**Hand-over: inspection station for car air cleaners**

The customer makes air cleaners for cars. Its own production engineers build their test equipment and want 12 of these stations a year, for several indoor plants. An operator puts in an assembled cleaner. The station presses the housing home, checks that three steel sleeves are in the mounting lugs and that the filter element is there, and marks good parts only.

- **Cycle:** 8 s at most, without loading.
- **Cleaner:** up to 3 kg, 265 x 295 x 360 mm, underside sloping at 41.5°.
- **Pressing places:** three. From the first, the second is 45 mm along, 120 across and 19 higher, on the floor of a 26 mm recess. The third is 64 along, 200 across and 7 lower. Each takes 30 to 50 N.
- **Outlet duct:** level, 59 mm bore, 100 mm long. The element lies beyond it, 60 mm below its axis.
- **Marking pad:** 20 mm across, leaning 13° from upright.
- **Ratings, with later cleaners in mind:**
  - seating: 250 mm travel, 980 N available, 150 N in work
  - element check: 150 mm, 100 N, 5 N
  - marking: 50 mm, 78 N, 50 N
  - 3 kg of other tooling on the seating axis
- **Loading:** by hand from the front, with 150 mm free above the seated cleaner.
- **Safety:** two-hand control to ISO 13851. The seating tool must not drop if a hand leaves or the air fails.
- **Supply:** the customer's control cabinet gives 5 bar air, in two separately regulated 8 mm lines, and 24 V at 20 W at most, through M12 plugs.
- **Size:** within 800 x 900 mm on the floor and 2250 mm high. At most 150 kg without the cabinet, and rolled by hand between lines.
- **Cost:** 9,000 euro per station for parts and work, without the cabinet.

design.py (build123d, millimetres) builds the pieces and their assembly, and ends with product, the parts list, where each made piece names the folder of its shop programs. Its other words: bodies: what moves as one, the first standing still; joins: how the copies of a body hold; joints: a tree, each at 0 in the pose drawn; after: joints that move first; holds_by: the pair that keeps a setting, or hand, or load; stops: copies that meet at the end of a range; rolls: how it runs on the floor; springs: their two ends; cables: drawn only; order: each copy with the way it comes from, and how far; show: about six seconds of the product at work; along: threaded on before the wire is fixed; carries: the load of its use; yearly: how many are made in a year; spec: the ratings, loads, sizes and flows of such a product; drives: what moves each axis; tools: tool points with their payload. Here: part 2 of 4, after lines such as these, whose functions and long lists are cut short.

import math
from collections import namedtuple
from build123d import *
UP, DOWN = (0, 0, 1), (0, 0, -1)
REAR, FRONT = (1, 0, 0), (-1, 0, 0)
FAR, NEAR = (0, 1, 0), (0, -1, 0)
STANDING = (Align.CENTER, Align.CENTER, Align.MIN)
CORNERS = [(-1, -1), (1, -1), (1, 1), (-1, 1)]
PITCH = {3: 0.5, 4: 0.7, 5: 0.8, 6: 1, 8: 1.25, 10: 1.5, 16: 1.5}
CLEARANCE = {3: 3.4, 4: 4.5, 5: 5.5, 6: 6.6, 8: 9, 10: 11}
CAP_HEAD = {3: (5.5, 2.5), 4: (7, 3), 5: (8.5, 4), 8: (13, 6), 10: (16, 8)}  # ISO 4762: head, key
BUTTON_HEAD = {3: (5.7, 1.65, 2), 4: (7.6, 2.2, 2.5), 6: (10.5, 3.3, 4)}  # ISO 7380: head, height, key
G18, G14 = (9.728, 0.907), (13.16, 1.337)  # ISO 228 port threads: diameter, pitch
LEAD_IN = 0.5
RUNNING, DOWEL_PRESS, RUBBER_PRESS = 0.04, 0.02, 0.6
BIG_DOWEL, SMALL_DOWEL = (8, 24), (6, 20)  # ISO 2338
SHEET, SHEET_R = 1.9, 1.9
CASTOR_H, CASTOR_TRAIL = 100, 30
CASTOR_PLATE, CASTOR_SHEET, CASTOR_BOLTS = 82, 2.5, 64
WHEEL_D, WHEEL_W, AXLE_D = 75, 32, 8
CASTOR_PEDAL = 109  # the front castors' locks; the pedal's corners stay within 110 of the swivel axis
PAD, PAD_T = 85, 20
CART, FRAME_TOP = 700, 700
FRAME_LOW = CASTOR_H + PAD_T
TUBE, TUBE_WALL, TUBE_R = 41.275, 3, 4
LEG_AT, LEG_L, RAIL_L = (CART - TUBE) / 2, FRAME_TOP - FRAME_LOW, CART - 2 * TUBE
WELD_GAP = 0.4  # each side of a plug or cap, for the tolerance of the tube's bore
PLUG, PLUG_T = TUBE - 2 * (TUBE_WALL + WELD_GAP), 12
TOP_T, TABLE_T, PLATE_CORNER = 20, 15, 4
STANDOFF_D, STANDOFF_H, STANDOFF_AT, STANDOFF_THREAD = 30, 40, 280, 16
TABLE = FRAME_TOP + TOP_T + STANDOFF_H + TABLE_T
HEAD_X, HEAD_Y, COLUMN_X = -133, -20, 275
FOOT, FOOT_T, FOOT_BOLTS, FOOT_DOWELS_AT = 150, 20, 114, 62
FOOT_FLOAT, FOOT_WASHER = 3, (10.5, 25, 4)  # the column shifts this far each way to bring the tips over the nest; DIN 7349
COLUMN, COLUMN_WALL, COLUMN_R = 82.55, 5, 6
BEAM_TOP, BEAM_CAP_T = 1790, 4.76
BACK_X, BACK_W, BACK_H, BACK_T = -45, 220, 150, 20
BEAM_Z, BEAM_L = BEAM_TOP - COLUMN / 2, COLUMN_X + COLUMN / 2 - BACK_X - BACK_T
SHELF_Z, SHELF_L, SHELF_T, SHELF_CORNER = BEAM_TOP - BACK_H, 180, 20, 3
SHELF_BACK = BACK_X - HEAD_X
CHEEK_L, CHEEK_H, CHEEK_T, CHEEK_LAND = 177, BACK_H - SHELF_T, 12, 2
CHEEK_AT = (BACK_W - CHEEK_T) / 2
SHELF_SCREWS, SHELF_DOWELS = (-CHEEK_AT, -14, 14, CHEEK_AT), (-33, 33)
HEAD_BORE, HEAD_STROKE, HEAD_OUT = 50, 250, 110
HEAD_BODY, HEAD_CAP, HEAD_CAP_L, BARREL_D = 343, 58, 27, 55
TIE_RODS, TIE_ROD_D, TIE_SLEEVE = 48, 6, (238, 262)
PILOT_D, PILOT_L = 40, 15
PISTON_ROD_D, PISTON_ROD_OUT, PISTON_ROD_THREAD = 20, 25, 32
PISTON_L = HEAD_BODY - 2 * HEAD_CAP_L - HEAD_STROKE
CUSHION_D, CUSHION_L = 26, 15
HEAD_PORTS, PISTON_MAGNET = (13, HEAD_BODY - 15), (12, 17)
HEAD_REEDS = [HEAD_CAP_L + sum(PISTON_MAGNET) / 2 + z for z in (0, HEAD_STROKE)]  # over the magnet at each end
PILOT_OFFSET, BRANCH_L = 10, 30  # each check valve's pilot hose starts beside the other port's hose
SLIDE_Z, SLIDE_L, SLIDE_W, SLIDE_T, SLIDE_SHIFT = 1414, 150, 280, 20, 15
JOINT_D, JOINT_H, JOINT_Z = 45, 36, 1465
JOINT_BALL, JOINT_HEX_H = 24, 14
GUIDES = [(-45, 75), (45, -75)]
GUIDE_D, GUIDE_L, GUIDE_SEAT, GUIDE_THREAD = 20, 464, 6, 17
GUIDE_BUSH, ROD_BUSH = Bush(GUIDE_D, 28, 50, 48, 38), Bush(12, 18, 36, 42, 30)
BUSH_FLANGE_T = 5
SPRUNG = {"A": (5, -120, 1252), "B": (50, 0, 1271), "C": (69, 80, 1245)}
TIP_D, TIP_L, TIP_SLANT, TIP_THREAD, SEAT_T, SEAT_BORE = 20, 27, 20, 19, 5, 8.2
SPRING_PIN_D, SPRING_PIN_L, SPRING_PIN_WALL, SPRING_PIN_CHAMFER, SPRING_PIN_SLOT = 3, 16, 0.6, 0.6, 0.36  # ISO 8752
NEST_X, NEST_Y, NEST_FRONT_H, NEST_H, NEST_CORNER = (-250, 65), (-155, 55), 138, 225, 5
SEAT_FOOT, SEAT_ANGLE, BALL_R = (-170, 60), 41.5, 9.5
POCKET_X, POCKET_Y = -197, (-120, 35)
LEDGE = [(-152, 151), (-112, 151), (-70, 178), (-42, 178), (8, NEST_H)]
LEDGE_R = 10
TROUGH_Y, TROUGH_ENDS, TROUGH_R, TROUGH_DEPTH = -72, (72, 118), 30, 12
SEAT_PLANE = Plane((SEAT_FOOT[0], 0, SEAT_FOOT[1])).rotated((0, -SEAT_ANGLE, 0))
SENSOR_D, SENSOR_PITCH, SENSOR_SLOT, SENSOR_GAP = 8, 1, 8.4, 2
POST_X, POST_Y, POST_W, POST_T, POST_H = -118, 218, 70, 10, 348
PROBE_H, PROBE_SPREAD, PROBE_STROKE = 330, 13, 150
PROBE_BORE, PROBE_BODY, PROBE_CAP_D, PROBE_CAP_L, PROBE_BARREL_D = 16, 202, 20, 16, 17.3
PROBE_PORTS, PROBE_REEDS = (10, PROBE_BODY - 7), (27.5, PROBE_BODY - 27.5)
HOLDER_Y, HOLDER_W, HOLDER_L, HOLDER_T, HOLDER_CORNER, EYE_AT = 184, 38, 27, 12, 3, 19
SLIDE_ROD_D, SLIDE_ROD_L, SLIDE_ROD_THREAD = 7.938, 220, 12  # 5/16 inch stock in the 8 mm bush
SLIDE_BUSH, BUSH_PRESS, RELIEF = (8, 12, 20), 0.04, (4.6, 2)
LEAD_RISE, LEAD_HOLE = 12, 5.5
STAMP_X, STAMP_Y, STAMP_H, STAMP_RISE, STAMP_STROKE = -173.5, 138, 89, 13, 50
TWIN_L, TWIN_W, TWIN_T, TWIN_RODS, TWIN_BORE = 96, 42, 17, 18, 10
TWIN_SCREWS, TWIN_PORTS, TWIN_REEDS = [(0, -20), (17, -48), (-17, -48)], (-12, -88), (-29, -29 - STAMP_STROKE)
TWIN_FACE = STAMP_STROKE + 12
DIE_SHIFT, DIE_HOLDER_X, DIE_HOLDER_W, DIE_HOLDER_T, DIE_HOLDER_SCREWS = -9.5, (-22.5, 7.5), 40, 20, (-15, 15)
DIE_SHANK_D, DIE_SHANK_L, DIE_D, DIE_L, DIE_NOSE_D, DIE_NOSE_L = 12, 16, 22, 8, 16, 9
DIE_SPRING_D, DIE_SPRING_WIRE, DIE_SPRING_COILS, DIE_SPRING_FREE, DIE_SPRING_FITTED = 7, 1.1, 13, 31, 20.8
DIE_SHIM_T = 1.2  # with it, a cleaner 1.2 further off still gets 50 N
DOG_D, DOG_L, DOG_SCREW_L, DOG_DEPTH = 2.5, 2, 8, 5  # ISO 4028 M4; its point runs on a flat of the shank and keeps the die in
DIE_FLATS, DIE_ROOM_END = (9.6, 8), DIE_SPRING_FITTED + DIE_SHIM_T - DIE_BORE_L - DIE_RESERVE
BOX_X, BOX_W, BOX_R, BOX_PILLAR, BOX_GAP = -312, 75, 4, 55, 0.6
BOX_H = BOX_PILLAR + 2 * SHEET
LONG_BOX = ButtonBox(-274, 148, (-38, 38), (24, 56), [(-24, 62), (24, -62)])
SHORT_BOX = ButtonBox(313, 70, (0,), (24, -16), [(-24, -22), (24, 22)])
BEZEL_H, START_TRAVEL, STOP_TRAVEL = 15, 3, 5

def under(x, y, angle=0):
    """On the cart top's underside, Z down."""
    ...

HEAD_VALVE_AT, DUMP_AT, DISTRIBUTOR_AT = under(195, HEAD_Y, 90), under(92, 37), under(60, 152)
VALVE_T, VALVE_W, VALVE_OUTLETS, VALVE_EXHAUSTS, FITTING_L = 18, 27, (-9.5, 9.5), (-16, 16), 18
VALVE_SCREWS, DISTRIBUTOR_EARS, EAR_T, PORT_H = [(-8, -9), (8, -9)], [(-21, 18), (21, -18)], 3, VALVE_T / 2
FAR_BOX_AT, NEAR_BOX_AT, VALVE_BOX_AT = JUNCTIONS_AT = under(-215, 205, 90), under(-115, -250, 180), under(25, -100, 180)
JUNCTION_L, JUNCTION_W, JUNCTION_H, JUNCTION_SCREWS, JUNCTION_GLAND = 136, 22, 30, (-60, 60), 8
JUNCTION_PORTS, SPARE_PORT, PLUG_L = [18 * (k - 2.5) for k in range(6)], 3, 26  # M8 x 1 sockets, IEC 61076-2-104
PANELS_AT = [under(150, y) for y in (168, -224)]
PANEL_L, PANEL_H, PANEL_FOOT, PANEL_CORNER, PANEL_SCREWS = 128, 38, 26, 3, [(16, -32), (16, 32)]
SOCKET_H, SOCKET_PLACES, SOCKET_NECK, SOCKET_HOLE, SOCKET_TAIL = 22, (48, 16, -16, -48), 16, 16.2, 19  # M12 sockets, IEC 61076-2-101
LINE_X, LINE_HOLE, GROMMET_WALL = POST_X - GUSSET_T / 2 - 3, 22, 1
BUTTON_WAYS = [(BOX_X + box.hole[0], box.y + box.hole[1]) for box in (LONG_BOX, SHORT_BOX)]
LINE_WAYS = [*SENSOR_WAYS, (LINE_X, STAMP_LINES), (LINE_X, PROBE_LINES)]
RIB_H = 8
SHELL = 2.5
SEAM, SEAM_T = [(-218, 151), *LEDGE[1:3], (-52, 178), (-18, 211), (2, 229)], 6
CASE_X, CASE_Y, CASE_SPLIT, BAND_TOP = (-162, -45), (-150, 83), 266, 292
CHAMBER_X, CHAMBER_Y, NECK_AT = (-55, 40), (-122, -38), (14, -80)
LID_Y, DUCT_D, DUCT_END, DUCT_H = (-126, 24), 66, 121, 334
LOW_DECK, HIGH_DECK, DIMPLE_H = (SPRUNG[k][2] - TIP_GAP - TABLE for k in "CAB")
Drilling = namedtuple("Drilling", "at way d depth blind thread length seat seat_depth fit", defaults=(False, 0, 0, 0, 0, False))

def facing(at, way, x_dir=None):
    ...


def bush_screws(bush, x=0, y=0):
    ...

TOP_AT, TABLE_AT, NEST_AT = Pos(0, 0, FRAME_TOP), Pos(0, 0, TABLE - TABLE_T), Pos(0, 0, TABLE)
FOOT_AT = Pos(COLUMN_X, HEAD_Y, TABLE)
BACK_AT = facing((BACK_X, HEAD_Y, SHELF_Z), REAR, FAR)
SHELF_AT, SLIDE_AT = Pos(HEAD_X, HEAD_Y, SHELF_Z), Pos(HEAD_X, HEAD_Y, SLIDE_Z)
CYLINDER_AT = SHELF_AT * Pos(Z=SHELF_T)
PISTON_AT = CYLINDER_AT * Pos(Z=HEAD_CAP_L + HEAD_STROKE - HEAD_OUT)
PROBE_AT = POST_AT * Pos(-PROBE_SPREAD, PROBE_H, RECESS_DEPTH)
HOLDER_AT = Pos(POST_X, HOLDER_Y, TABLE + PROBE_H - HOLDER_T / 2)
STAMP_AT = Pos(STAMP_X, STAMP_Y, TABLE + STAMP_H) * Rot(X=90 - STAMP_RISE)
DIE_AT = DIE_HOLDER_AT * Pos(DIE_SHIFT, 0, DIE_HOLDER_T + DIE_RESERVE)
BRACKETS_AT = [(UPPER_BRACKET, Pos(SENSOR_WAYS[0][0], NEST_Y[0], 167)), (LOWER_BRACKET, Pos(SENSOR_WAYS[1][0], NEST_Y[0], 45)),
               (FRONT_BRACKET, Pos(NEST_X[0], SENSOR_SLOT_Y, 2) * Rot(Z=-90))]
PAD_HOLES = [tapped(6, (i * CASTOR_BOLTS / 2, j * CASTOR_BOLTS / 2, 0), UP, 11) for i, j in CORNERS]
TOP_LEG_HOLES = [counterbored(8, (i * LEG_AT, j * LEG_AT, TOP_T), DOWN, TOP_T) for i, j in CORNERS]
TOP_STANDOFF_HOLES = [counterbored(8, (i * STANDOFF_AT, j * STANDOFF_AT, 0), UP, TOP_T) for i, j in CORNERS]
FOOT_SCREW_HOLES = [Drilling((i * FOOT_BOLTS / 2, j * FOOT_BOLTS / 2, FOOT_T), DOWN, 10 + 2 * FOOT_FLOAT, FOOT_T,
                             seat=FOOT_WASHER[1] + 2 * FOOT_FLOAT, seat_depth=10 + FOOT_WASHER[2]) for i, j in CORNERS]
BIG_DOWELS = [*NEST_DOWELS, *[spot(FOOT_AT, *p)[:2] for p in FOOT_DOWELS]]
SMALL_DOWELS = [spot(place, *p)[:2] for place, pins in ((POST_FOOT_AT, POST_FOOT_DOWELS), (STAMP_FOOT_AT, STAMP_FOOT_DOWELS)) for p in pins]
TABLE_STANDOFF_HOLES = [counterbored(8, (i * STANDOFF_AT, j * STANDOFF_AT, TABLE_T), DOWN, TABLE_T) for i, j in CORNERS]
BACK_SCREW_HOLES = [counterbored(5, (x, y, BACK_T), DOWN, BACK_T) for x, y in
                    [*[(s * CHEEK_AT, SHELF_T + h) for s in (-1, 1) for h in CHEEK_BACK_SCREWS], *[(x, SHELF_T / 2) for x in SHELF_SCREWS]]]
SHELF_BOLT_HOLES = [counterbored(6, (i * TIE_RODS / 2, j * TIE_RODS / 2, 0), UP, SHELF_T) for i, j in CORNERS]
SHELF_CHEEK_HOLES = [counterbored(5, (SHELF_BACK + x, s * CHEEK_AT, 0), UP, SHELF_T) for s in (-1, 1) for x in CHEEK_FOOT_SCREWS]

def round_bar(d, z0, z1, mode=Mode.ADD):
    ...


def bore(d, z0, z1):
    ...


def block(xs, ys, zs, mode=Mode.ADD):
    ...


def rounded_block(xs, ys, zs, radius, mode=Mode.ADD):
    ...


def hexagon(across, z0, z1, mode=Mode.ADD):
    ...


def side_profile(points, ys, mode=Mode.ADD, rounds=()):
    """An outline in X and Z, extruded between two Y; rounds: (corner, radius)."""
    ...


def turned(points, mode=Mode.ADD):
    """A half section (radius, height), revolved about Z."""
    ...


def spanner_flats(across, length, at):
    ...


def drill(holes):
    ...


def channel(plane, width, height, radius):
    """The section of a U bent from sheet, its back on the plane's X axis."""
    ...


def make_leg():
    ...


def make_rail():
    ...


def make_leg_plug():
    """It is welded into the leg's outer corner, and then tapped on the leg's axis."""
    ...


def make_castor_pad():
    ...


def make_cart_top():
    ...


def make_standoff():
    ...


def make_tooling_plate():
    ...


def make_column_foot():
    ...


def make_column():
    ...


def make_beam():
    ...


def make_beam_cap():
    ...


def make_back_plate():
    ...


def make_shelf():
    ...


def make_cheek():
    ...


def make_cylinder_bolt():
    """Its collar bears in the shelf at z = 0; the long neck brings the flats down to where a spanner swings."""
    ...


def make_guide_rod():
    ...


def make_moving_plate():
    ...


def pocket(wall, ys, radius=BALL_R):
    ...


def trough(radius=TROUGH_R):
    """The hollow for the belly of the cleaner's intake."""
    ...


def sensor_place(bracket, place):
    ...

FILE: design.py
def make_connector_bracket():
    """Its foot lies on z = 0, and the sockets face +X."""
    with BuildPart() as bracket:
        extrude(channel(Pos(X=2 * PANEL_FOOT) * Plane.XZ.location, 4 * PANEL_FOOT, PANEL_H, SHEET_R), PANEL_L / 2, both=True)
        split(bisect_by=Plane.YZ.offset(PANEL_FOOT), keep=Keep.BOTTOM)
        fillet(bracket.edges().filter_by(Axis.Z).group_by(Axis.X)[-1], PANEL_CORNER)
        fillet(bracket.edges().filter_by(Axis.X).group_by(Axis.Z)[-1], PANEL_CORNER)
        drill([*[Drilling((x, y, 0), UP, CLEARANCE[4], SHEET) for x, y in PANEL_SCREWS],
               *[Drilling((0, y, SOCKET_H), REAR, SOCKET_HOLE, SHEET) for y in SOCKET_PLACES]])
    return bracket.part


# The air cleaner under test

def sleeve_places():
    """The outer end of each steel sleeve, on its sensor's axis and pointing away from it."""
    return [sensor_place(bracket, place) * Pos(Z=bracket.nose + SENSOR_GAP) for bracket, place in BRACKETS_AT]


def rib(x, wall, zs, plane=Plane.XY):
    """A tapering rib on a wall that faces the near side."""
    with BuildSketch(plane.offset(zs[0])) as section:
        Polygon((x - 3, wall + 1), (x - 0.5, wall - RIB_H), (x + 0.5, wall - RIB_H), (x + 3, wall + 1), align=None)
    extrude(section.sketch, zs[1] - zs[0])


def make_cleaner_sump():
    ys = (POCKET_Y[0] + 0.4, POCKET_Y[1] - 0.4)
    roof = [(-200, 50), (-56, 50), (-56, 178), LEDGE[2], LEDGE[1], LEDGE[0], (-152, 124), (-200, 124)]
    with BuildPart() as room:
        add(pocket(POCKET_X, ys, BALL_R - SHELL))
        side_profile([(-200, 50), (-59, 50), (-59, 190), (-149, 190), (-149, 121), (-200, 121)], NEST_Y, Mode.INTERSECT)
    with BuildPart() as sump:
        add(pocket(POCKET_X, ys))
        add(trough(TROUGH_R - 0.4))
        for x, top in ((50, 12), (83, 40), (99, 60), (134, 60)):
            rib(x, ys[0] + 1, (BALL_R / 2, top), SEAT_PLANE)
        for x, z, d in ((-143, 134, 14), (-131, 144, 10)):  # drain bosses
            with Locations(facing((x, ys[0] + 1, z), NEAR)):
                round_bar(d, 0, RIB_H)
                bore(d / 2, 2, RIB_H)
        side_profile(roof, NEST_Y, Mode.INTERSECT, [(LEDGE[1], LEDGE_R)])
        with Locations(NEST_AT.inverse() * DIE_AT * Pos(Z=DIE_L + DIE_NOSE_L)):
            round_bar(20, 0, 12)  # takes the mark
        with Locations(sleeve_places()[2]):
            round_bar(22, 0, 12)
            bore(12, 0, 12)
        add(room.part, mode=Mode.SUBTRACT)
    return sump.part


def make_cleaner_case():
    upper = [(x, z + SEAM_T) for x, z in SEAM]
    belly = [(-162, 155), (-124, 160), (-100, 173), (-72, 196), (-45, 221), (-35, 228)]
    with BuildPart() as face:
        side_profile([*belly, (-35, CASE_SPLIT), (-162, CASE_SPLIT)], (CASE_Y[0], -120))
        rounded_block((CASE_X[0], -35), (CASE_Y[0] + 2, 0), (100, CASE_SPLIT), 9, Mode.INTERSECT)
    with BuildPart() as flare:
        for z, y in ((186, 48), (215, 60), (CASE_SPLIT - 8, 78)):
            with BuildSketch(Plane((sum(CASE_X) / 2, y - 30, z))):
                RectangleRounded(CASE_X[1] - CASE_X[0] - 2, 60, 8)
        loft(ruled=True)
    with BuildPart() as case:
        side_profile([(CASE_X[0], 151), *SEAM[1:], (2, CASE_SPLIT - 14), (-30, CASE_SPLIT - 14), (-30, CASE_SPLIT),
                      (CASE_X[0], CASE_SPLIT)],
                     (-138, 50), rounds=[(SEAM[1], LEDGE_R)])
        rounded_block((CASE_X[0], 2), (-138, 50), (100, CASE_SPLIT), 9, Mode.INTERSECT)
        add([face.part, flare.part])
        side_profile([*SEAM[:5], *upper[4::-1]], (-146, 53), rounds=[(SEAM[1], LEDGE_R)])  # weld flange
        with BuildSketch(Plane((-187, -48, upper[0][1] - 1))):
            RectangleRounded(58, 180, 6)
        with BuildSketch(Plane((-161, -48, 203))):
            RectangleRounded(6, 130, 2)
        loft()  # toe
        rounded_block((-172, -20), (-160, 88), (CASE_SPLIT - 8, CASE_SPLIT), 14)
        for x, z in ((-137, 185), (-117, 185), (-96, 195), (-77, 203), (-56, 223)):
            rib(x, CASE_Y[0] + 2, (z, CASE_SPLIT - 4))
        for y in (-120, -80, -40, 0, 40):
            side_profile([(-160, 190), (-160, CASE_SPLIT - 4), (-169, CASE_SPLIT - 4), (-169, 205)], (y, y + 3))
        block((-132, -113), (CASE_Y[0] - 3, -138), (156, 167))  # tab on the weld flange
        for z, y in ((215, 60), (243, 72)):
            rounded_block((CASE_X[0] + 2, CASE_X[1] - 2), (40, y + 2), (z - 1, z + 1), 8)  # ribs round the flare
        for place, d, length in zip(sleeve_places(), (20, 18), (24, 36)):  # mounting lugs
            with Locations(place):
                round_bar(d, 0, length)
                bore(12, 0, 12)
        side_profile([(-149, 140), (-59, 140), (-59, 190), (-38, 215), (-38, CASE_SPLIT), (-159, CASE_SPLIT), (-159, 175), (-149, 165)],
                     (-116, 32), Mode.SUBTRACT)
        rounded_block((-159, -48), (-143, 64), (232, CASE_SPLIT), 7, Mode.SUBTRACT)
        with Locations(NECK_AT):
            bore(66, 200, CASE_SPLIT)
    return case.part


def make_cleaner_element():
    pleats = [(-155 + 4 * k, CASE_SPLIT - (28 if k % 2 else 2)) for k in range(27)]
    with BuildPart() as element:
        rounded_block((-165, -30), (-152, 80), (CASE_SPLIT, CASE_SPLIT + 8), 8)
        side_profile([*pleats, (pleats[-1][0], CASE_SPLIT), (pleats[0][0], CASE_SPLIT)], (-138, 59))
    return element.part


def make_cleaner_cover():
    duct = facing((POST_X, 0, DUCT_H), FAR)
    with BuildPart() as cover:
        rounded_block(CASE_X, CASE_Y, (BAND_TOP, LOW_DECK), 9)
        fillet(cover.edges().group_by(Axis.Z)[-1], 4)
        rounded_block(CASE_X, (CASE_Y[0], LID_Y[1] + 2), (BAND_TOP, HIGH_DECK), 9)
        rounded_block((-170, -22), (-158, 86), (CASE_SPLIT, BAND_TOP), 12)
        rounded_block((-172, -20), (-160, 88), (CASE_SPLIT, CASE_SPLIT + 5), 14)
        rounded_block(CHAMBER_X, CHAMBER_Y, (282, 345), 13)
        rounded_block((CHAMBER_X[0], CHAMBER_X[1] + 6), (CHAMBER_Y[0] - 6, CHAMBER_Y[1] + 6), (343, 348), 16)
        with Locations(NECK_AT):
            round_bar(64, 253, 282)
        with Locations(duct):
            round_bar(DUCT_D - 2, LID_Y[1] + 2, DUCT_END)
            round_bar(DUCT_D + 4, 88, 94)
            round_bar(DUCT_D + 2, DUCT_END - 6, DUCT_END - 1)
        rounded_block((POST_X - 17, POST_X + 17), (38, 86), (LOW_DECK, 370), 6)  # pad for the air-flow meter
        with Locations((POST_X + 8, 45), (POST_X - 8, 78)):
            round_bar(12, 368, 377)
        for x in (-112, -83, -55):
            rib(x, CASE_Y[0] + 1, (BAND_TOP - 4, 336))
        for y in (-110, 40):
            side_profile([(-170, BAND_TOP), (-161, BAND_TOP), (-161, 318)], (y - 1.5, y + 1.5))
            block((-26, -14), (y - 28, y - 10), (CASE_SPLIT + 3, BAND_TOP + 2))  # hinge tongue
        for ys in ((-163, -150), (78, 91)):
            rounded_block((-36, -21), ys, (CASE_SPLIT + 5, BAND_TOP + 4), 2)  # hinge hooks
        with Locations((-70, CASE_Y[1] + 2)):
            round_bar(8, 326, LOW_DECK)  # vacuum nipple
        rounded_block((-166, -29), (-153, 81), (CASE_SPLIT, CASE_SPLIT + 8), 8, Mode.SUBTRACT)
        rounded_block((CASE_X[0] + SHELL, CASE_X[1] - SHELL), (CASE_Y[0] + SHELL, CASE_Y[1] - SHELL), (CASE_SPLIT, LOW_DECK - 4), 7,
                      Mode.SUBTRACT)
        rounded_block((CASE_X[0] + 5, CASE_X[1] - 12), (LID_Y[0] + 5, LID_Y[1] - 5), (CASE_SPLIT, HIGH_DECK), 7, Mode.SUBTRACT)
        rounded_block((CASE_X[1] + SHELL, CHAMBER_X[1] - SHELL), (CHAMBER_Y[0] + SHELL, CHAMBER_Y[1] - SHELL), (285, HIGH_DECK), 11,
                      Mode.SUBTRACT)
        with Locations(NECK_AT):
            bore(46, 253, 290)
        with Locations(duct):
            bore(DUCT_D - 7, 0, DUCT_END)
    return cover.part


def lid_body(inset):
    """The chamber cover's two sloping domes, less a wall."""
    crown = [(CHAMBER_X[1] - inset, 375 - inset), (CASE_X[0] + inset, 403 - inset)]
    with BuildPart() as front:
        rounded_block((CASE_X[0] + inset, CASE_X[1] - inset), (LID_Y[0] + inset, LID_Y[1] - inset), (HIGH_DECK, 420), 13 - inset)
        side_profile([(CASE_X[0] - 10, 300), (crown[0][0], 300), crown[0], (CASE_X[0] - 10, crown[1][1] + 2)], (-200, 100), Mode.INTERSECT)
        fillet(front.faces().sort_by(Axis.Z)[-1].edges(), 11 - inset)
    with BuildPart() as rear:
        side_profile([(-60, 330), (crown[0][0], 330), crown[0], (-60, 388 - inset)], (CHAMBER_Y[0] + inset, CHAMBER_Y[1] - inset),
                     rounds=[(crown[0], 26 - inset)])
        fillet([e for e in rear.edges().filter_by(Axis.Y, reverse=True) if e.center().X > -59 and e.center().Z > 331], 12 - inset)
        side_profile([(CASE_X[1] + inset, 348), (60, 348), (60, 420), (-70, 420), (-70, HIGH_DECK), (CASE_X[1] + inset, HIGH_DECK)],
                     (-200, 100), Mode.INTERSECT)
    return front.part + rear.part


def make_cleaner_lid():
    dimple = Pos(HEAD_X + SPRUNG["B"][0], HEAD_Y + SPRUNG["B"][1], DIMPLE_H)
    with BuildPart() as lid:
        add(lid_body(0))
        rounded_block((CASE_X[0] - 1, CASE_X[1]), (LID_Y[0] - 1, LID_Y[1] + 1), (HIGH_DECK, HIGH_DECK + 8), 9)
        rounded_block((CASE_X[1] + 0.5, CHAMBER_X[1] + 6), (CHAMBER_Y[0] - 6, CHAMBER_Y[1] + 6), (348, 353), 16)
        with BuildSketch(Plane((-62, sum(LID_Y) / 2, HIGH_DECK), x_dir=FAR, z_dir=REAR)):
            RectangleRounded(LID_Y[1] - LID_Y[0] + 3, 70, 12)
            split(bisect_by=Plane.XZ, keep=Keep.BOTTOM)
        extrude(amount=15)  # stiffening band
        for x, top in ((-148, 390), (-134, 388), (-118, 386), (-104, 384), (-76, 380)):
            block((x - 1, x + 1), (LID_Y[1] - 2, LID_Y[1] + 2), (HIGH_DECK + 8, top))  # ribs
        block((-26, -6), (CHAMBER_Y[1] - 12, CHAMBER_Y[1] + 4), (353, 370))  # pad for a cable clip
        add(lid_body(SHELL), mode=Mode.SUBTRACT)
        with Locations(dimple):
            round_bar(TIP_D + 11, -4, 15)
            bore(TIP_D + 6, 0, 30)
        with Locations(facing((POST_X, 0, DUCT_H), FAR)):
            bore(DUCT_D - 7, 0, DUCT_END)
    return lid.part


def make_cleaner_duct():
    with BuildPart() as duct:
        turned([(20, 229), (29, 229), (29, 231), (25, 232), (29, 233), (29, 235), (23, 235), (23, 270), (20, 270)])
    return duct.part


def make_cleaner_clip():
    """Grips the band from outside; Y points out of the case."""
    with BuildPart() as clip:
        block((-15, 15), (0, 6), (-8, 28))
        block((-7, 7), (0, 14), (-4, 26))
        chamfer(clip.edges().filter_by(Axis.X).group_by(Axis.Y)[-1], 4)
        for side in (-1, 1):
            with Locations((side * 13, 0)):
                block((-2, 2), (0, 13), (-2, 28))
        block((-8, 8), (-7, 4), (26, 30))
        block((-8, 8), (-2.5, 4), (-11, -8))
        with Locations(facing((0, 10, 12), REAR)):
            round_bar(5, -17, 17)
    return clip.part


# Bought units

def make_castor_plate():
    with BuildPart() as plate:
        with BuildSketch():
            RectangleRounded(CASTOR_PLATE, CASTOR_PLATE, 6)
            with GridLocations(CASTOR_BOLTS, CASTOR_BOLTS, 2, 2):
                Circle(CLEARANCE[6] / 2, mode=Mode.SUBTRACT)
        extrude(amount=-CASTOR_SHEET)
        turned([(0, -1), (29, -1), (29, -4), (25, -11), (6, -11), (6, -17.2), (10, -17.2), (10, -20), (0, -20)])  # upper race and king pin
    return plate.part


def make_castor_fork(pedal=False):
    axle = (CASTOR_TRAIL, WHEEL_D / 2 - CASTOR_H)
    inner = WHEEL_W / 2 + 3
    with BuildPart() as fork:
        turned([(0, -11.1), (26, -11.1), (27, -15), (25, -22), (0, -22)])
        block((0, 41), (-inner - CASTOR_SHEET, inner + CASTOR_SHEET), (-17, -14))
        toes = [(19, -75), (41, -75)]
        for ys in ((inner, inner + CASTOR_SHEET), (-inner - CASTOR_SHEET, -inner)):
            side_profile([(-16, -14), (-16, -22), *toes, (41, -14)], ys, rounds=[(toe, 10) for toe in toes])
        for ys in ((inner, inner + 7), (-inner - 7, -inner)):
            side_profile([(6, -20), (15, -56), (20, -56), (20, -20)], ys)  # pressed rib
        if pedal:
            side_profile([(38, -17), (70, -17), (CASTOR_PEDAL, -27), (CASTOR_PEDAL, -24), (70, -14), (38, -14)], (-12, 12))
        with Locations(facing((axle[0], 0, axle[1]), FAR)):
            round_bar(AXLE_D, -inner - 9, inner + 9)
            round_bar(15, inner, inner + 7.5)
            round_bar(15, -inner - 7.5, -inner)
        bore(12.2, -22, -11)
        bore(30, -22, -17.1)
    return fork.part


def make_castor_wheel():
    r, w = WHEEL_D / 2, WHEEL_W / 2
    side = [(r - 2, w), (r - 10, w), (r - 13, w - 7), (13, w - 7), (11, w + 2.8), (AXLE_D / 2 + 0.1, w + 2.8)]
    with BuildPart() as wheel:
        with BuildSketch(Plane.XZ):
            with BuildLine():
                Polyline(*side, *[(x, -z) for x, z in side[::-1]])
                ThreePointArc((r - 2, -w), (r, 0), (r - 2, w))
            make_face()
        revolve(axis=Axis.Z)
    return wheel.part


def head_cap(z0, port):
    rounded_block((-HEAD_CAP / 2, HEAD_CAP / 2), (-HEAD_CAP / 2, HEAD_CAP / 2), (z0, z0 + HEAD_CAP_L), 3)
    with Locations(facing((0, HEAD_CAP / 2, port), NEAR)):
        bore(G14[0], 0, 11)
        bore(6, 0, HEAD_CAP / 2)


def make_head_front_cap():
    with BuildPart() as cap:
        head_cap(0, HEAD_PORTS[0])
        round_bar(PILOT_D - 0.1, -PILOT_L, 0)
        chamfer(cap.edges().sort_by(Axis.Z)[0], 1)
        bore(PISTON_ROD_D + 0.4, -PILOT_L, HEAD_CAP_L)
        bore(28, -13, -8)
        bore(24, -6, 9)
        bore(CUSHION_D + 0.4, HEAD_CAP_L - CUSHION_L - 1, HEAD_CAP_L)
        with GridLocations(TIE_RODS, TIE_RODS, 2, 2):
            bore(6, 0, 14)
            bore(TIE_ROD_D, HEAD_CAP_L - 10, HEAD_CAP_L)
    return cap.part


def make_head_rear_cap():
    low = HEAD_BODY - HEAD_CAP_L
    with BuildPart() as cap:
        head_cap(low, HEAD_PORTS[1])
        bore(CUSHION_D + 0.4, low, low + CUSHION_L + 1)
        with GridLocations(TIE_RODS, TIE_RODS, 2, 2):
            bore(TIE_ROD_D, low, low + 10)
            bore(6, HEAD_BODY - 12, HEAD_BODY)
        with Locations(facing((-9, -HEAD_CAP / 2, HEAD_PORTS[1] - 2), NEAR)):  # plug in the spare port
            round_bar(13, 0, 1.5)
            bore(7, -3, 1.5)
        with Locations(facing((9, -HEAD_CAP / 2, HEAD_PORTS[1] - 4), NEAR)):  # cushion needle
            round_bar(11, 0, 4)
            round_bar(4, 0, 18)
            round_bar(9, 16, 30)
            bore(4, 27, 30)
    return cap.part


def make_tie_rod():
    with BuildPart() as rod:
        round_bar(TIE_ROD_D, HEAD_CAP_L - 10, HEAD_BODY - HEAD_CAP_L + 10)  # runs on into the rear cap
        round_bar(9, *TIE_SLEEVE)
        for z in (TIE_SLEEVE[0], TIE_SLEEVE[1] - 5):
            round_bar(10.5, z, z + 5)
    return rod.part


PISTON_RINGS = {"seal": [(4, 9), (PISTON_L - 9, PISTON_L - 4)], "magnet": [PISTON_MAGNET], "wear ring": [(19, 27)]}
PISTON_GROOVE, PISTON_STUD = 42, 14


def make_piston():
    with BuildPart() as piston:
        rim, root = HEAD_BORE / 2 - 0.4, PISTON_GROOVE / 2
        grooves = sorted(groove for kind in PISTON_RINGS.values() for groove in kind)
        turned([(0, 0), (rim, 0), *[p for a, b in grooves for p in ((rim, a), (root, a), (root, b), (rim, b))], (rim, PISTON_L),
                (0, PISTON_L)])
        round_bar(CUSHION_D, -CUSHION_L, PISTON_L + CUSHION_L)
        ends = piston.edges().filter_by(GeomType.CIRCLE).sort_by(Axis.Z)
        chamfer([ends[0], ends[-1]], 1.5)
        bore(PISTON_STUD, 0, PISTON_L + CUSHION_L)
        bore(PISTON_ROD_D, -CUSHION_L, 0)
    return piston.part


PISTON_ROD_END = -HEAD_CAP_L - HEAD_STROKE - PISTON_ROD_OUT


def make_piston_rod():
    with BuildPart() as rod:
        round_bar(PISTON_STUD, 0, PISTON_L + CUSHION_L)
        round_bar(PISTON_ROD_D, PISTON_ROD_END, 0)
        spanner_flats(17, 7, PISTON_ROD_END + 3.5)
        round_bar(16, PISTON_ROD_END - PISTON_ROD_THREAD, PISTON_ROD_END)
        chamfer(rod.edges().sort_by(Axis.Z)[0], 1)
    return rod.part


def make_joint_case():
    with BuildPart() as case:
        round_bar(JOINT_D, 0, JOINT_H)
        chamfer(case.edges().filter_by(GeomType.CIRCLE), 1)
        hexagon(24, JOINT_H, JOINT_H + JOINT_HEX_H)
        hexagon(36, -7, 0)
        bore(16, JOINT_H - 12, JOINT_H + JOINT_HEX_H)
        bore(18, -7, 10)
        with Locations((0, 0, 10)):
            Sphere(JOINT_BALL / 2, mode=Mode.SUBTRACT)
    return case.part


JOINT_STUD = (SLIDE_Z - JOINT_Z, -19)  # the free thread over its lock nut sets the head's height by 4 each way


def make_joint_stud():
    with BuildPart() as stud:
        with Locations((0, 0, 10)):
            Sphere(JOINT_BALL / 2 - 0.02)
        round_bar(14, -12, 5)
        hexagon(19, JOINT_STUD[1], -11)
        round_bar(16, *JOINT_STUD)
        chamfer(stud.edges().sort_by(Axis.Z)[0], 1)
    return stud.part


def make_brass_bush(bush):
    with BuildPart() as sleeve:
        round_bar(bush.flange, -BUSH_FLANGE_T, 0)
        round_bar(bush.seat - 0.02, 0, bush.length - BUSH_FLANGE_T)
        bore(bush.bore, -BUSH_FLANGE_T, bush.length)
        rims = sleeve.edges().filter_by(GeomType.CIRCLE).group_by(Axis.Z)
        chamfer(rims[0] + rims[-1], 0.3)
        with Locations(bush_screws(bush)):
            bore(CLEARANCE[4], -BUSH_FLANGE_T, 0)
            bore(8, -BUSH_FLANGE_T, -BUSH_FLANGE_T / 2)
    return sleeve.part


def make_slide_bush():
    with BuildPart() as bush:
        round_bar(16, 0, 2)
        round_bar(SLIDE_BUSH[1] + BUSH_PRESS, 2 - SLIDE_BUSH[2], 0)
        bore(SLIDE_BUSH[0], -SLIDE_BUSH[2], 2)
        rims = bush.edges().filter_by(GeomType.CIRCLE).group_by(Axis.Z)
        chamfer(rims[0] + rims[-1], 0.4)
    return bush.part


def make_probe_cylinder():
    with BuildPart() as body:
        round_bar(PROBE_CAP_D, -PROBE_CAP_L, 0)
        round_bar(PROBE_CAP_D, -PROBE_BODY, PROBE_CAP_L - PROBE_BODY)
        chamfer(body.edges().filter_by(GeomType.CIRCLE), 0.5)
        round_bar(PROBE_BARREL_D, 1 - PROBE_BODY, -1)
        round_bar(16, 0, 16)
        round_bar(12, -PROBE_BODY - 18, -PROBE_BODY)
        with Locations(facing((0, 0, -PROBE_BODY - 10), FAR)):
            bore(6, -8, 8)
        bore(PROBE_BORE, PROBE_CAP_L - PROBE_BODY, -PROBE_CAP_L)
        bore(6.1, -PROBE_CAP_L, 16)
        with Locations([facing((-PROBE_CAP_D / 2, 0, -z), REAR) for z in PROBE_PORTS]):
            bore(5, 0, 5)
    return body.part


def make_probe_rod():
    with BuildPart() as rod:
        round_bar(PROBE_BORE - 0.1, PROBE_CAP_L - PROBE_BODY, -PROBE_CAP_L - PROBE_STROKE)
        round_bar(6, PROBE_CAP_L - PROBE_BODY, 39)
        chamfer(rod.edges().sort_by(Axis.Z)[-1], 0.7)
        spanner_flats(5, 4, 20)
    return rod.part


def make_twin_cylinder():
    with BuildPart() as body:
        block((-TWIN_T / 2, TWIN_T / 2), (-TWIN_W / 2, TWIN_W / 2), (-TWIN_L, 0))
        chamfer(body.edges().filter_by(Axis.Z), 1)
        with GridLocations(0, TWIN_RODS, 1, 2):
            bore(TWIN_BORE, 10 - TWIN_L, 24 + STAMP_STROKE - TWIN_L)
            bore(6.1, 10 - TWIN_L, 0)
        with Locations([facing((-TWIN_T / 2, y, z), REAR) for y, z in TWIN_SCREWS]):
            bore(CLEARANCE[3], 0, TWIN_T)
            bore(6, 0, 3.5)
        with Locations([facing((-TWIN_T / 2, 0, z), REAR) for z in TWIN_REEDS]):
            bore(3, 0, 7)
        with Locations([facing((0, -TWIN_W / 2, z), FAR) for z in TWIN_PORTS]):
            bore(5, 0, 5)
    return body.part


def make_twin_rods():
    """Drawn extended."""
    with BuildPart() as rods:
        block((-7.5, 7.5), (-20.5, 20.5), (TWIN_FACE - 10, TWIN_FACE))
        with GridLocations(0, TWIN_RODS, 1, 2):
            round_bar(TWIN_BORE - 0.1, 10 + STAMP_STROKE - TWIN_L, 24 + STAMP_STROKE - TWIN_L)
            round_bar(6, 10 + STAMP_STROKE - TWIN_L, TWIN_FACE - 5)
        with Locations([(0, y) for y in DIE_HOLDER_SCREWS]):
            bore(3, TWIN_FACE - 10, TWIN_FACE)
    return rods.part


Elbow = namedtuple("Elbow", "thread depth body high reach tube")
BIG_ELBOW, SMALL_ELBOW = Elbow(G14, 9, 18, 17, 25, 8), Elbow((5, PITCH[5]), 4, 9, 9, 17, 4)


def make_flow_control(elbow):
    with BuildPart() as valve:
        round_bar(elbow.thread[0], -elbow.depth, 0)
        hexagon(elbow.body - 1, 0, elbow.high / 3)
        round_bar(elbow.body, elbow.high / 3, 1.6 * elbow.high)
        round_bar(elbow.body / 3, elbow.high, 2 * elbow.high)
        round_bar(0.7 * elbow.body, 1.9 * elbow.high, 2.3 * elbow.high)
        with Locations(facing((0, 0, elbow.high), REAR)):
            round_bar(elbow.tube + 4.5, 0, elbow.reach)
            bore(elbow.tube, elbow.reach - 10, elbow.reach)
            bore(elbow.tube / 2, 0, elbow.reach)
        bore(0.6 * elbow.tube, -elbow.depth, elbow.high + elbow.tube / 2)
    return valve.part


def make_check_valve():
    """A flow control that lets air out only while its pilot port has pressure, or while its bleed button is pressed."""
    with BuildPart() as valve:
        add(make_flow_control(BIG_ELBOW))
        with Locations(facing((-PILOT_OFFSET, 0, BIG_ELBOW.high), NEAR)):
            round_bar(8.5, -4, 18)
            bore(4, 8, 18)
        with Locations(facing((0, 0, 9), FRONT)):
            round_bar(6, 7, 14)  # bleed button
    return valve.part


def make_pilot_branch():
    with BuildPart() as branch:
        round_bar(8, -10, 0)
        round_bar(12.5, 0, BRANCH_L)
        block((0, PILOT_OFFSET), (-3.5, 3.5), (8, BRANCH_L))
        with Locations((PILOT_OFFSET, 0)):
            round_bar(8.5, 8, BRANCH_L)
            bore(4, 11, BRANCH_L)
        bore(8, BRANCH_L - 12, BRANCH_L)
        bore(6, -10, BRANCH_L)
        with Locations(facing((0, 0, 13), REAR)):
            bore(2.5, 0, PILOT_OFFSET)
    return branch.part


def make_line_clip():
    """Its foot is stuck on x = 0; four lines lie side by side under its arm."""
    with BuildPart() as clip:
        block((-6, 0), (0.5, 22.5), (-8, 8))
        block((-5, -1), (0, 21), (-8, 8), Mode.SUBTRACT)
    return clip.part

def make_tie_rod_switch():
    """Its fork straddles the tie rod and a set screw locks it; the reed lies against the barrel."""
    with BuildPart() as switch:
        rounded_block((-2.5, 4.2), (-4.2, 7), (-6, 6), 1)
        block((-16, 0), (TIE_ROD_D / 2, 6), (-6, 6))
        block((-17, -8), (TIE_ROD_D / 2, 10), (-12, 12))
        bore(TIE_ROD_D, -6, 6)
        block((-TIE_ROD_D, 0), (-TIE_ROD_D / 2, TIE_ROD_D / 2), (-6, 6), Mode.SUBTRACT)
        with Locations(facing((0, 0, 0), FAR)):
            bore(3, 0, 7)
    return switch.part


REED_W, REED_BACK, BAND_T = 7, PROBE_BARREL_D / 2 + 7, 0.3


def make_banded_switch():
    with BuildPart() as switch:
        block((-REED_W / 2, REED_W / 2), (-REED_BACK, 0), (-11, 11))
        bore(PROBE_BARREL_D, -11, 11)
    return switch.part


def make_reed_band():
    with BuildPart() as band:
        with BuildSketch() as bundle:
            with BuildLine():
                side = PolarLine((0, 0), PROBE_BARREL_D / 2, -20, mode=Mode.PRIVATE) @ 1
                ThreePointArc(side, (0, PROBE_BARREL_D / 2), (-side.X, side.Y))
                Polyline((-side.X, side.Y), (-REED_W / 2, -REED_BACK), (REED_W / 2, -REED_BACK), side)
            inside = make_face()
            offset(amount=BAND_T)
            add(inside, mode=Mode.SUBTRACT)
        extrude(bundle.sketch, 3, both=True)
    return band.part


def make_screwed_switch():
    with BuildPart() as switch:
        block((-4, 4), (-4, 5), (0, 3))
        block((-11, 11), (5, 12), (0, 6))
        bore(CLEARANCE[3], 0, 3)
    return switch.part


def make_sleeve_sensor(bracket):
    with BuildPart() as sensor:
        round_bar(SENSOR_D, 4 - bracket.tail, bracket.nose - 1)
        round_bar(SENSOR_D - 1.4, -bracket.tail, bracket.nose)
    return sensor.part


def make_element_sensor():
    with BuildPart() as sensor:
        hexagon(10, 0, 5)
        round_bar(6, -HOLDER_T - 5, 0)
        bore(4, -HOLDER_T - 5, -HOLDER_T - 4.5)
    return sensor.part


def make_button_body(travel):
    with BuildPart() as body:
        round_bar(28, 0, BEZEL_H - 3)
        round_bar(30, BEZEL_H - 3, BEZEL_H)
        round_bar(22, -16, 0)
        bore(20.2, 2, BEZEL_H)
        bore(23, 2, 4 + travel)
    return body.part


def make_start_cap():
    with BuildPart() as cap:
        round_bar(22.6, 2 + START_TRAVEL, 4 + START_TRAVEL)
        round_bar(20, 2 + START_TRAVEL, BEZEL_H + START_TRAVEL)
        fillet(cap.edges().sort_by(Axis.Z)[-1], 1)
    return cap.part


def make_stop_mushroom():
    with BuildPart() as cap:
        low = BEZEL_H + STOP_TRAVEL + 2
        round_bar(22.6, 2 + STOP_TRAVEL, 4 + STOP_TRAVEL)
        round_bar(20, 2 + STOP_TRAVEL, low)
        with BuildSketch(Plane.XZ):
            with BuildLine():
                Polyline((0, low + 7), (0, low), (20, low), (20, low + 3))
                TangentArc((0, low + 7), (20, low + 3), tangent=(1, 0))
            make_face()
        revolve(axis=Axis.Z)
    return cap.part


def make_contact_blocks():
    with BuildPart() as blocks:
        rounded_block((-15, 15), (-15, 15), (-20, -12), 2)
        bore(22, -16, -12)
        with GridLocations(10, 0, 2, 1):
            block((-4.8, 4.8), (-19, 19), (-44, -20))
    return blocks.part


def make_solenoid_valve(outlets, exhausts, coils=(1,)):
    """Lies on its side: outlets at +Y, supply and exhausts at -Y, a coil and its plug at +X or at both ends."""
    with BuildPart() as valve:
        block((-30, 30), (-VALVE_W / 2, VALVE_W / 2), (0, VALVE_T))
        block((-35, 35), (-11, 11), (1, VALVE_T - 1))
        for side in coils:
            block(sorted((35 * side, 42 * side)), (-11, 11), (1, VALVE_T - 1))
            rounded_block(sorted((42 * side, 68 * side)), (-13, 13), (0.5, VALVE_T - 0.5), 2)
            block(sorted((47 * side, 63 * side)), (13, 38), (1, VALVE_T - 1))
            with Locations(facing((68 * side, 0, PORT_H), (side, 0, 0))):
                round_bar(12, 0, 8)
        with Locations([facing((x, VALVE_W / 2, PORT_H), NEAR) for x in outlets] + [facing((x, -VALVE_W / 2, PORT_H), FAR)
                                                                                    for x in (0, *exhausts)]):
            bore(G18[0], 0, 8)
        with Locations(VALVE_SCREWS):
            bore(3.3, 0, VALVE_T)
    return valve.part


def make_fitting(tube):
    with BuildPart() as fitting:
        round_bar(G18[0], -6, 0)
        hexagon(13, 0, 8)
        round_bar(tube + 4.5, 8, FITTING_L)
        bore(tube, 5, FITTING_L)
        bore(tube - 2, -6, 5)
    return fitting.part


def make_silencer():
    with BuildPart() as silencer:
        round_bar(G18[0], -6, 0)
        hexagon(12, 0, 4)
        with Locations((0, 0, 4)):
            Cone(5, 3.5, 12, align=STANDING)
    return silencer.part


DISTRIBUTOR_PORTS = [((15, 0), REAR, 8), ((0, -25), NEAR, 4), ((0, 25), FAR, 4)]


def make_distributor():
    with BuildPart() as distributor:
        rounded_block((-15, 15), (-25, 25), (0, VALVE_T), 2)
        with Locations(DISTRIBUTOR_EARS):
            block((-7, 7), (-7, 7), (0, EAR_T))
            bore(CLEARANCE[3], 0, EAR_T)
        block((-7, 10), (-15, 16), (PORT_H - 3, PORT_H + 3), Mode.SUBTRACT)
        for at, way, tube in DISTRIBUTOR_PORTS:
            with Locations(facing((*at, PORT_H), way)):
                bore(tube, -12, 0)
        with Locations(facing((-15, 0, PORT_H), REAR)):
            bore(G18[0], 0, 9)
    return distributor.part


def make_pressure_switch():
    with BuildPart() as switch:
        round_bar(G18[0], -6, 0)
        hexagon(14, 0, 7)
        round_bar(15, 7, 32)
    return switch.part


def make_junction_box():
    """Lies on its side: the sockets face +Y, and the trunk lead leaves at -Y."""
    with BuildPart() as box:
        rounded_block((-JUNCTION_L / 2, JUNCTION_L / 2), (-JUNCTION_W / 2, JUNCTION_W / 2), (0, JUNCTION_H), 4)
        with Locations(facing((0, -JUNCTION_W / 2, JUNCTION_H / 2), NEAR)):
            round_bar(11, 0, JUNCTION_GLAND)
        with Locations([facing((x, JUNCTION_W / 2, JUNCTION_H / 2), NEAR) for x in JUNCTION_PORTS]):
            bore(SENSOR_D, 0, 7)
        with Locations([(x, 0) for x in JUNCTION_SCREWS]):
            bore(CLEARANCE[4], 0, JUNCTION_H)
    return box.part


def make_lead_plug():
    with BuildPart() as plug:
        turned([(0, -6), (SENSOR_D / 2, -6), (SENSOR_D / 2, 0), (5, 0), (5, 7), (4.5, 7), (4.5, 18), (3, PLUG_L), (0, PLUG_L)])
    return plug.part


def make_port_cap():
    with BuildPart() as cap:
        round_bar(SENSOR_D, -5, 0)
        round_bar(11, 0, 4)
    return cap.part


def make_socket(pins):
    """The plug comes from +Z; the insert has a keyway."""
    with BuildPart() as socket:
        round_bar(20, 0, 4)
        round_bar(SOCKET_NECK, -15, 0)
        bore(12, -5, 4)
        round_bar(8.4, -SOCKET_TAIL, 3.5)
        block((3.8, 4.4), (-0.45, 0.45), (-5, 3.5), Mode.SUBTRACT)
        with PolarLocations(2.75, pins):
            bore(1, -4, 3.5)
    return socket.part


def make_air_bulkhead():
    with BuildPart() as union:
        hexagon(19, 0, 4)
        round_bar(SOCKET_NECK, -12, 0)
        round_bar(13, -SOCKET_TAIL, 12)
        bore(8, -SOCKET_TAIL, 12)
    return union.part


def make_grommet(hole, through=True):
    """Its flange lies on z = 0; a blind one closes a hand hole."""
    with BuildPart() as grommet:
        round_bar(hole + 3, 0, 1.5)
        round_bar(hole + RUBBER_PRESS / 2, -8, 0)
        chamfer(grommet.edges().sort_by(Axis.Z)[0], LEAD_IN)
        bore(hole - 2 * GROMMET_WALL, -8, 1.5 if through else 0)
    return grommet.part


def make_earth_tag():
    with BuildPart() as tag:
        round_bar(8, 0, 0.8)
        block((0, 9), (-2, 2), (0, 0.8))
        block((8, 16), (-2.2, 2.2), (0, 4.4))
        bore(4.3, 0, 1)
    return tag.part


# Standard parts

def make_ring(inner, outer, length):
    with BuildPart() as ring:
        round_bar(outer, 0, length)
        if inner:
            bore(inner, 0, length)
    return ring.part


def make_cap_screw(m, length):
    head, key = CAP_HEAD[m]
    with BuildPart() as screw:
        turned([(0, -length), (0.4 * m, -length), (m / 2, 0.1 * m - length), (m / 2, 0), (head / 2, 0), (head / 2, 0.9 * m),
                (head / 2 - 0.1 * m, m), (0, m)])
        hexagon(key, 0.45 * m, m, Mode.SUBTRACT)
    return screw.part


def make_button_screw(m, length):
    head, high, key = BUTTON_HEAD[m]
    with BuildPart() as screw:
        turned([(0, -length), (0.4 * m, -length), (m / 2, 0.1 * m - length), (m / 2, 0), (head / 2, 0), (head / 2, 0.15 * high),
                (0.45 * head, 0.4 * high), (0.25 * head, high), (0, high)])
        hexagon(key, 0.3 * high, high, Mode.SUBTRACT)
    return screw.part


def make_set_screw(m, length):
    with BuildPart() as screw:
        round_bar(m, -length, 0)
        chamfer(screw.edges().sort_by(Axis.Z)[0], 0.12 * m)
        hexagon(m / 2, -m / 2, 0, Mode.SUBTRACT)
    return screw.part


def make_dog_screw():
    with BuildPart() as screw:
        round_bar(4, DOG_L - DOG_SCREW_L, 0)
        round_bar(DOG_D, -DOG_SCREW_L, 0)
        hexagon(2, -2, 0, Mode.SUBTRACT)
    return screw.part


def make_nut(m, across, high):
    with BuildPart() as nut:
        hexagon(across, 0, high)
        edge = min(0.06 * across, 0.2 * high)
        turned([(m / 2, 0), (0.49 * across, 0), (0.59 * across, edge), (0.59 * across, high - edge), (0.49 * across, high), (m / 2, high)],
               Mode.INTERSECT)
    return nut.part


def make_dowel(d, length):
    with BuildPart() as dowel:
        round_bar(d, 0, length)
        chamfer(dowel.edges().filter_by(GeomType.CIRCLE), d / 10)
    return dowel.part


def make_spring_pin_pin():
    with BuildPart() as pin:
        with Locations((0, 0, -SPRING_PIN_L / 2)):
            Cylinder(SPRING_PIN_D / 2, SPRING_PIN_L)
            chamfer(pin.edges().filter_by(GeomType.CIRCLE), SPRING_PIN_CHAMFER, 0.5 * SPRING_PIN_WALL)
            Cylinder(SPRING_PIN_D / 2 - SPRING_PIN_WALL, SPRING_PIN_L, mode=Mode.SUBTRACT)
        with Locations((0, -SPRING_PIN_D / 2, -SPRING_PIN_L / 2)):
            Box(SPRING_PIN_SLOT, SPRING_PIN_D, SPRING_PIN_L, mode=Mode.SUBTRACT)
    return pin.part


def make_pillar(length):
    with BuildPart() as pillar:
        hexagon(7, 0, length)
        round_bar(4, -8, 0)
        bore(4, length - 10, length)
    return pillar.part


# Places of the copies

def seats(place, holes):
    """Where the screws of counterbored holes bear."""
    return [place * facing(Vector(hole.at) + Vector(hole.way) * hole.seat_depth, -Vector(hole.way)) for hole in holes]


def sprung_at(which, z):
    return Pos(HEAD_X + SPRUNG[which][0], HEAD_Y + SPRUNG[which][1], z)


CASTORS_AT = [Pos(i * (CART - PAD) / 2, j * (CART - PAD) / 2, CASTOR_H) * Rot(Z=90) for i, j in CORNERS]
LEGS_AT = [Rot(Z=a) * Pos(-LEG_AT, -LEG_AT, FRAME_LOW) for a in (0, 90, 180, 270)]
AXLE_AT = Pos(CASTOR_TRAIL, 0, WHEEL_D / 2 - CASTOR_H) * Rot(X=90)
RAILS_AT = [Rot(Z=a) * facing((-RAIL_L / 2, -LEG_AT, z), REAR, FAR) for z in (FRAME_LOW + TUBE / 2, FRAME_TOP - TUBE / 2)
            for a in (0, 90, 180, 270)]
JOINT_AT = Pos(HEAD_X, HEAD_Y, JOINT_Z)
SENSORS_AT = [NEST_AT * sensor_place(*pair) for pair in BRACKETS_AT]
EYE_PLACE = HOLDER_AT * Pos(0, -EYE_AT, HOLDER_T)
BOXES = (LONG_BOX, SHORT_BOX)
START_AT = [Pos(BOX_X, box.y + box.buttons[0], TABLE + BOX_H) for box in BOXES]
STOP_AT = Pos(BOX_X, LONG_BOX.y + LONG_BOX.buttons[1], TABLE + BOX_H)
BOX_PILLARS_AT = [Pos(BOX_X + x, box.y + y, TABLE + SHEET) for box in BOXES for x, y in box.pillars]
HEAD_ELBOWS_AT = [CYLINDER_AT * facing((0, HEAD_CAP / 2, z), FAR, way) for z, way in zip(HEAD_PORTS, (REAR, DOWN))]
BRANCHES_AT = [elbow * facing((BIG_ELBOW.reach, 0, BIG_ELBOW.high), REAR, way) for elbow, way in zip(HEAD_ELBOWS_AT, (NEAR, FAR))]
PROBE_ELBOWS_AT = [PROBE_AT * facing((-PROBE_CAP_D / 2, 0, -z), FRONT, way) for z, way in zip(PROBE_PORTS, (NEAR, UP))]
LUG_AT = HOLDER_AT * facing((PROBE_SPREAD, SLIDE_ROD_L, HOLDER_T / 2), FAR, (-PROBE_SPREAD, 0, LEAD_RISE))
STAMP_ELBOWS_AT = [STAMP_AT * facing((0, -TWIN_W / 2, z), NEAR, FRONT) for z in TWIN_PORTS]
HEAD_REEDS_AT = [CYLINDER_AT * Pos(TIE_RODS / 2, TIE_RODS / 2, z) for z in HEAD_REEDS]
PROBE_REEDS_AT = [PROBE_AT * Pos(Z=-z) for z in PROBE_REEDS]
STAMP_REEDS_AT = [STAMP_AT * facing((-TWIN_T / 2, 0, z), FRONT, UP) for z in TWIN_REEDS]
DIE_SPRING_AT = DIE_AT * Pos(Z=DIE_ROOM_END - DIE_SHIM_T - DIE_SPRING_FITTED)
CABLE_GROMMETS_AT = [*[Pos(*p, TABLE + SHEET) for p in BUTTON_WAYS], *[under(*p) for p in BUTTON_WAYS]]
LINE_GROMMETS_AT = [*[Pos(*p, TABLE) for p in LINE_WAYS], *[under(*p) for p in LINE_WAYS]]
HOSE_GROMMETS_AT = [under(COLUMN_X, HEAD_Y), Pos(COLUMN_X, HEAD_Y, BEAM_TOP - COLUMN + COLUMN_WALL), facing((BACK_X, HEAD_Y, BEAM_Z), FRONT)]
PRESSURE_SWITCH_AT = DISTRIBUTOR_AT * facing((-15, 0, PORT_H), FRONT, FAR)
FAR_PORTS, NEAR_PORTS, VALVE_PORTS = ([box * facing((x, JUNCTION_W / 2, JUNCTION_H / 2), FAR) for x in JUNCTION_PORTS] for box in JUNCTIONS_AT)
PLUGS_AT = [*FAR_PORTS, *NEAR_PORTS, *VALVE_PORTS[:SPARE_PORT], *VALVE_PORTS[SPARE_PORT + 1:]]
CONNECTORS_AT = [panel * facing((SHEET, y, SOCKET_H), REAR, FAR) for panel in PANELS_AT for y in SOCKET_PLACES]
HEAD_AIR, SMALL_AIR, FAR_SENSORS, FAR_START, NEAR_SENSORS, NEAR_START, STOP_SOCKET, VALVE_SOCKET = CONNECTORS_AT


def rod_bush_screws(which):
    return [sprung_at(k, SLIDE_Z) * facing((*p, -BUSH_FLANGE_T / 2), DOWN) for k in which for p in bush_screws(ROD_BUSH)]


def outlet(valve, x):
    return valve * facing((x, VALVE_W / 2, PORT_H), FAR, REAR)


def intake(valve, x=0):
    return valve * facing((x, -VALVE_W / 2, PORT_H), NEAR, REAR)


def valve_ports(valve):
    return [intake(valve), *[outlet(valve, x) for x in VALVE_OUTLETS]]


def each(places, piece):
    return [place * piece for place in places]


if __name__ == "__main__":
    assembly = Compound(children=[
        *each(LEGS_AT, make_leg()),  # Leg
        *each(RAILS_AT, make_rail()),  # Rail
        *each([leg * Pos(Z=LEG_L - PLUG_T) for leg in LEGS_AT], make_leg_plug()),  # Leg plug
        *each(CASTORS_AT, make_castor_pad()),  # Castor pad
        *each(CASTORS_AT[1:3], make_castor_plate()),  # Castor plate
        *each(CASTORS_AT[1:3], make_castor_fork()),  # Castor fork
        *each([castor * AXLE_AT for castor in CASTORS_AT[1:3]], make_castor_wheel()),  # Castor wheel
        *each(CASTORS_AT[::3], make_castor_plate()),  # Locking castor plate
        *each(CASTORS_AT[::3], make_castor_fork(pedal=True)),  # Locking castor fork
        *each([castor * AXLE_AT for castor in CASTORS_AT[::3]], make_castor_wheel()),  # Locking castor wheel
        *each([castor * facing((*hole.at[:2], -CASTOR_SHEET), DOWN) for castor in CASTORS_AT for hole in PAD_HOLES], make_button_screw(6, 12)),  # Castor screw
        TOP_AT * make_cart_top(),  # Cart top-1
        *each(seats(TOP_AT, TOP_LEG_HOLES + TOP_STANDOFF_HOLES), make_cap_screw(8, 25)),  # Cart top screw
        *each([TOP_AT * Pos(i * STANDOFF_AT, j * STANDOFF_AT, TOP_T) for i, j in CORNERS], make_standoff()),  # Standoff
        TABLE_AT * make_tooling_plate(),  # Tooling plate-1
        *each(seats(TABLE_AT, TABLE_STANDOFF_HOLES), make_cap_screw(8, 20)),  # Tooling plate screw
        *each([Pos(x, y, TABLE - BIG_DOWEL[1] / 2) for x, y in BIG_DOWELS], make_dowel(*BIG_DOWEL)),  # Large dowel
        *each([Pos(x, y, TABLE - SMALL_DOWEL[1] / 2) for x, y in SMALL_DOWELS], make_dowel(*SMALL_DOWEL)),  # Small dowel

        FOOT_AT * make_column_foot(),  # Column foot-1
        *each(seats(FOOT_AT, FOOT_SCREW_HOLES), make_ring(*FOOT_WASHER)),  # Column washer
        *each([seat * Pos(Z=FOOT_WASHER[2]) for seat in seats(FOOT_AT, FOOT_SCREW_HOLES)], make_cap_screw(10, 25)),  # Column screw
        FOOT_AT * Pos(Z=FOOT_T) * make_column(),  # Column-1
        BACK_AT * Pos(0, BEAM_Z - SHELF_Z, BACK_T) * make_beam(),  # Beam-1
        BACK_AT * Pos(0, BEAM_Z - SHELF_Z - WELD_GAP, BACK_T + BEAM_L - BEAM_CAP_T) * make_beam_cap(),  # Beam cap-1
        BACK_AT * make_back_plate(),  # Back plate-1
        *each(seats(BACK_AT, BACK_SCREW_HOLES), make_cap_screw(5, 25)),  # Back plate screw
        *each([BACK_AT * Pos(x, SHELF_T / 2, -SMALL_DOWEL[1] / 2) for x in SHELF_DOWELS], make_dowel(*SMALL_DOWEL)),  # Shelf dowel
        SHELF_AT * make_shelf(),  # Shelf-1
        *each([CYLINDER_AT * Pos(SHELF_BACK, s * CHEEK_AT + CHEEK_T / 2) * Rot(X=90) for s in (-1, 1)], make_cheek()),  # Cheek
        *each(seats(SHELF_AT, SHELF_CHEEK_HOLES), make_cap_screw(5, 25)),  # Cheek screw
        *each([SHELF_AT * Pos(*p) for p in GUIDES], make_brass_bush(GUIDE_BUSH)),  # Guide bush
        *each([SHELF_AT * facing((*p, -BUSH_FLANGE_T / 2), DOWN) for guide in GUIDES for p in bush_screws(GUIDE_BUSH, *guide)], make_button_screw(4, 10)),  # Guide bush screw
        *each(seats(SHELF_AT, SHELF_BOLT_HOLES), Rot(X=180) * make_cylinder_bolt()),  # Cylinder bolt

        CYLINDER_AT * make_head_front_cap(),  # Head cylinder front cap-1
        CYLINDER_AT * make_head_rear_cap(),  # Head cylinder rear cap-1
        CYLINDER_AT * Pos(Z=HEAD_CAP_L) * make_ring(HEAD_BORE, BARREL_D, HEAD_BODY - 2 * HEAD_CAP_L),  # Head cylinder barrel-1
        *each([CYLINDER_AT * Pos(i * TIE_RODS / 2, j * TIE_RODS / 2) for i, j in CORNERS], make_tie_rod()),  # Tie rod
        CYLINDER_AT * Pos(Z=-6) * make_ring(PISTON_ROD_D + 0.06, 24, 15),  # Piston rod bush-1
        CYLINDER_AT * Pos(Z=-13) * make_ring(PISTON_ROD_D, 28, 5),  # Piston rod seal-1
        PISTON_AT * make_piston(),  # Piston-1
        PISTON_AT * make_piston_rod(),  # Piston rod-1
        *[PISTON_AT * Pos(Z=a) * make_ring(PISTON_GROOVE, HEAD_BORE, b - a) for a, b in PISTON_RINGS["seal"]],  # Piston seal
        *[PISTON_AT * Pos(Z=a) * make_ring(PISTON_GROOVE, HEAD_BORE - 1, b - a) for a, b in PISTON_RINGS["magnet"]],  # Piston magnet
        *[PISTON_AT * Pos(Z=a) * make_ring(PISTON_GROOVE, HEAD_BORE - 0.1, b - a) for a, b in PISTON_RINGS["wear ring"]],  # Piston wear ring
        *each(HEAD_ELBOWS_AT, make_check_valve()),  # Head check valve
        *each(BRANCHES_AT, make_pilot_branch()),  # Pilot branch
        *each(HEAD_REEDS_AT, make_tie_rod_switch()),  # Head reed switch
        *each([reed * facing((0, TIE_ROD_D / 2 + 4, 0), FAR) for reed in HEAD_REEDS_AT], make_set_screw(3, 4)),  # Reed set screw

        JOINT_AT * make_joint_case(),  # Floating joint case-1
        JOINT_AT * make_joint_stud(),  # Floating joint stud-1
        *each([JOINT_AT * Pos(Z=JOINT_H + JOINT_HEX_H), SLIDE_AT * Pos(Z=SLIDE_T)], make_nut(16, 24, 8)),  # Joint nut
        SLIDE_AT * make_moving_plate(),  # Moving plate-1
        *each([SLIDE_AT * Pos(*p, SLIDE_T - GUIDE_SEAT) * Rot(Z=a) for p, a in zip(GUIDES, (20, -50))], make_guide_rod()),  # Guide rod
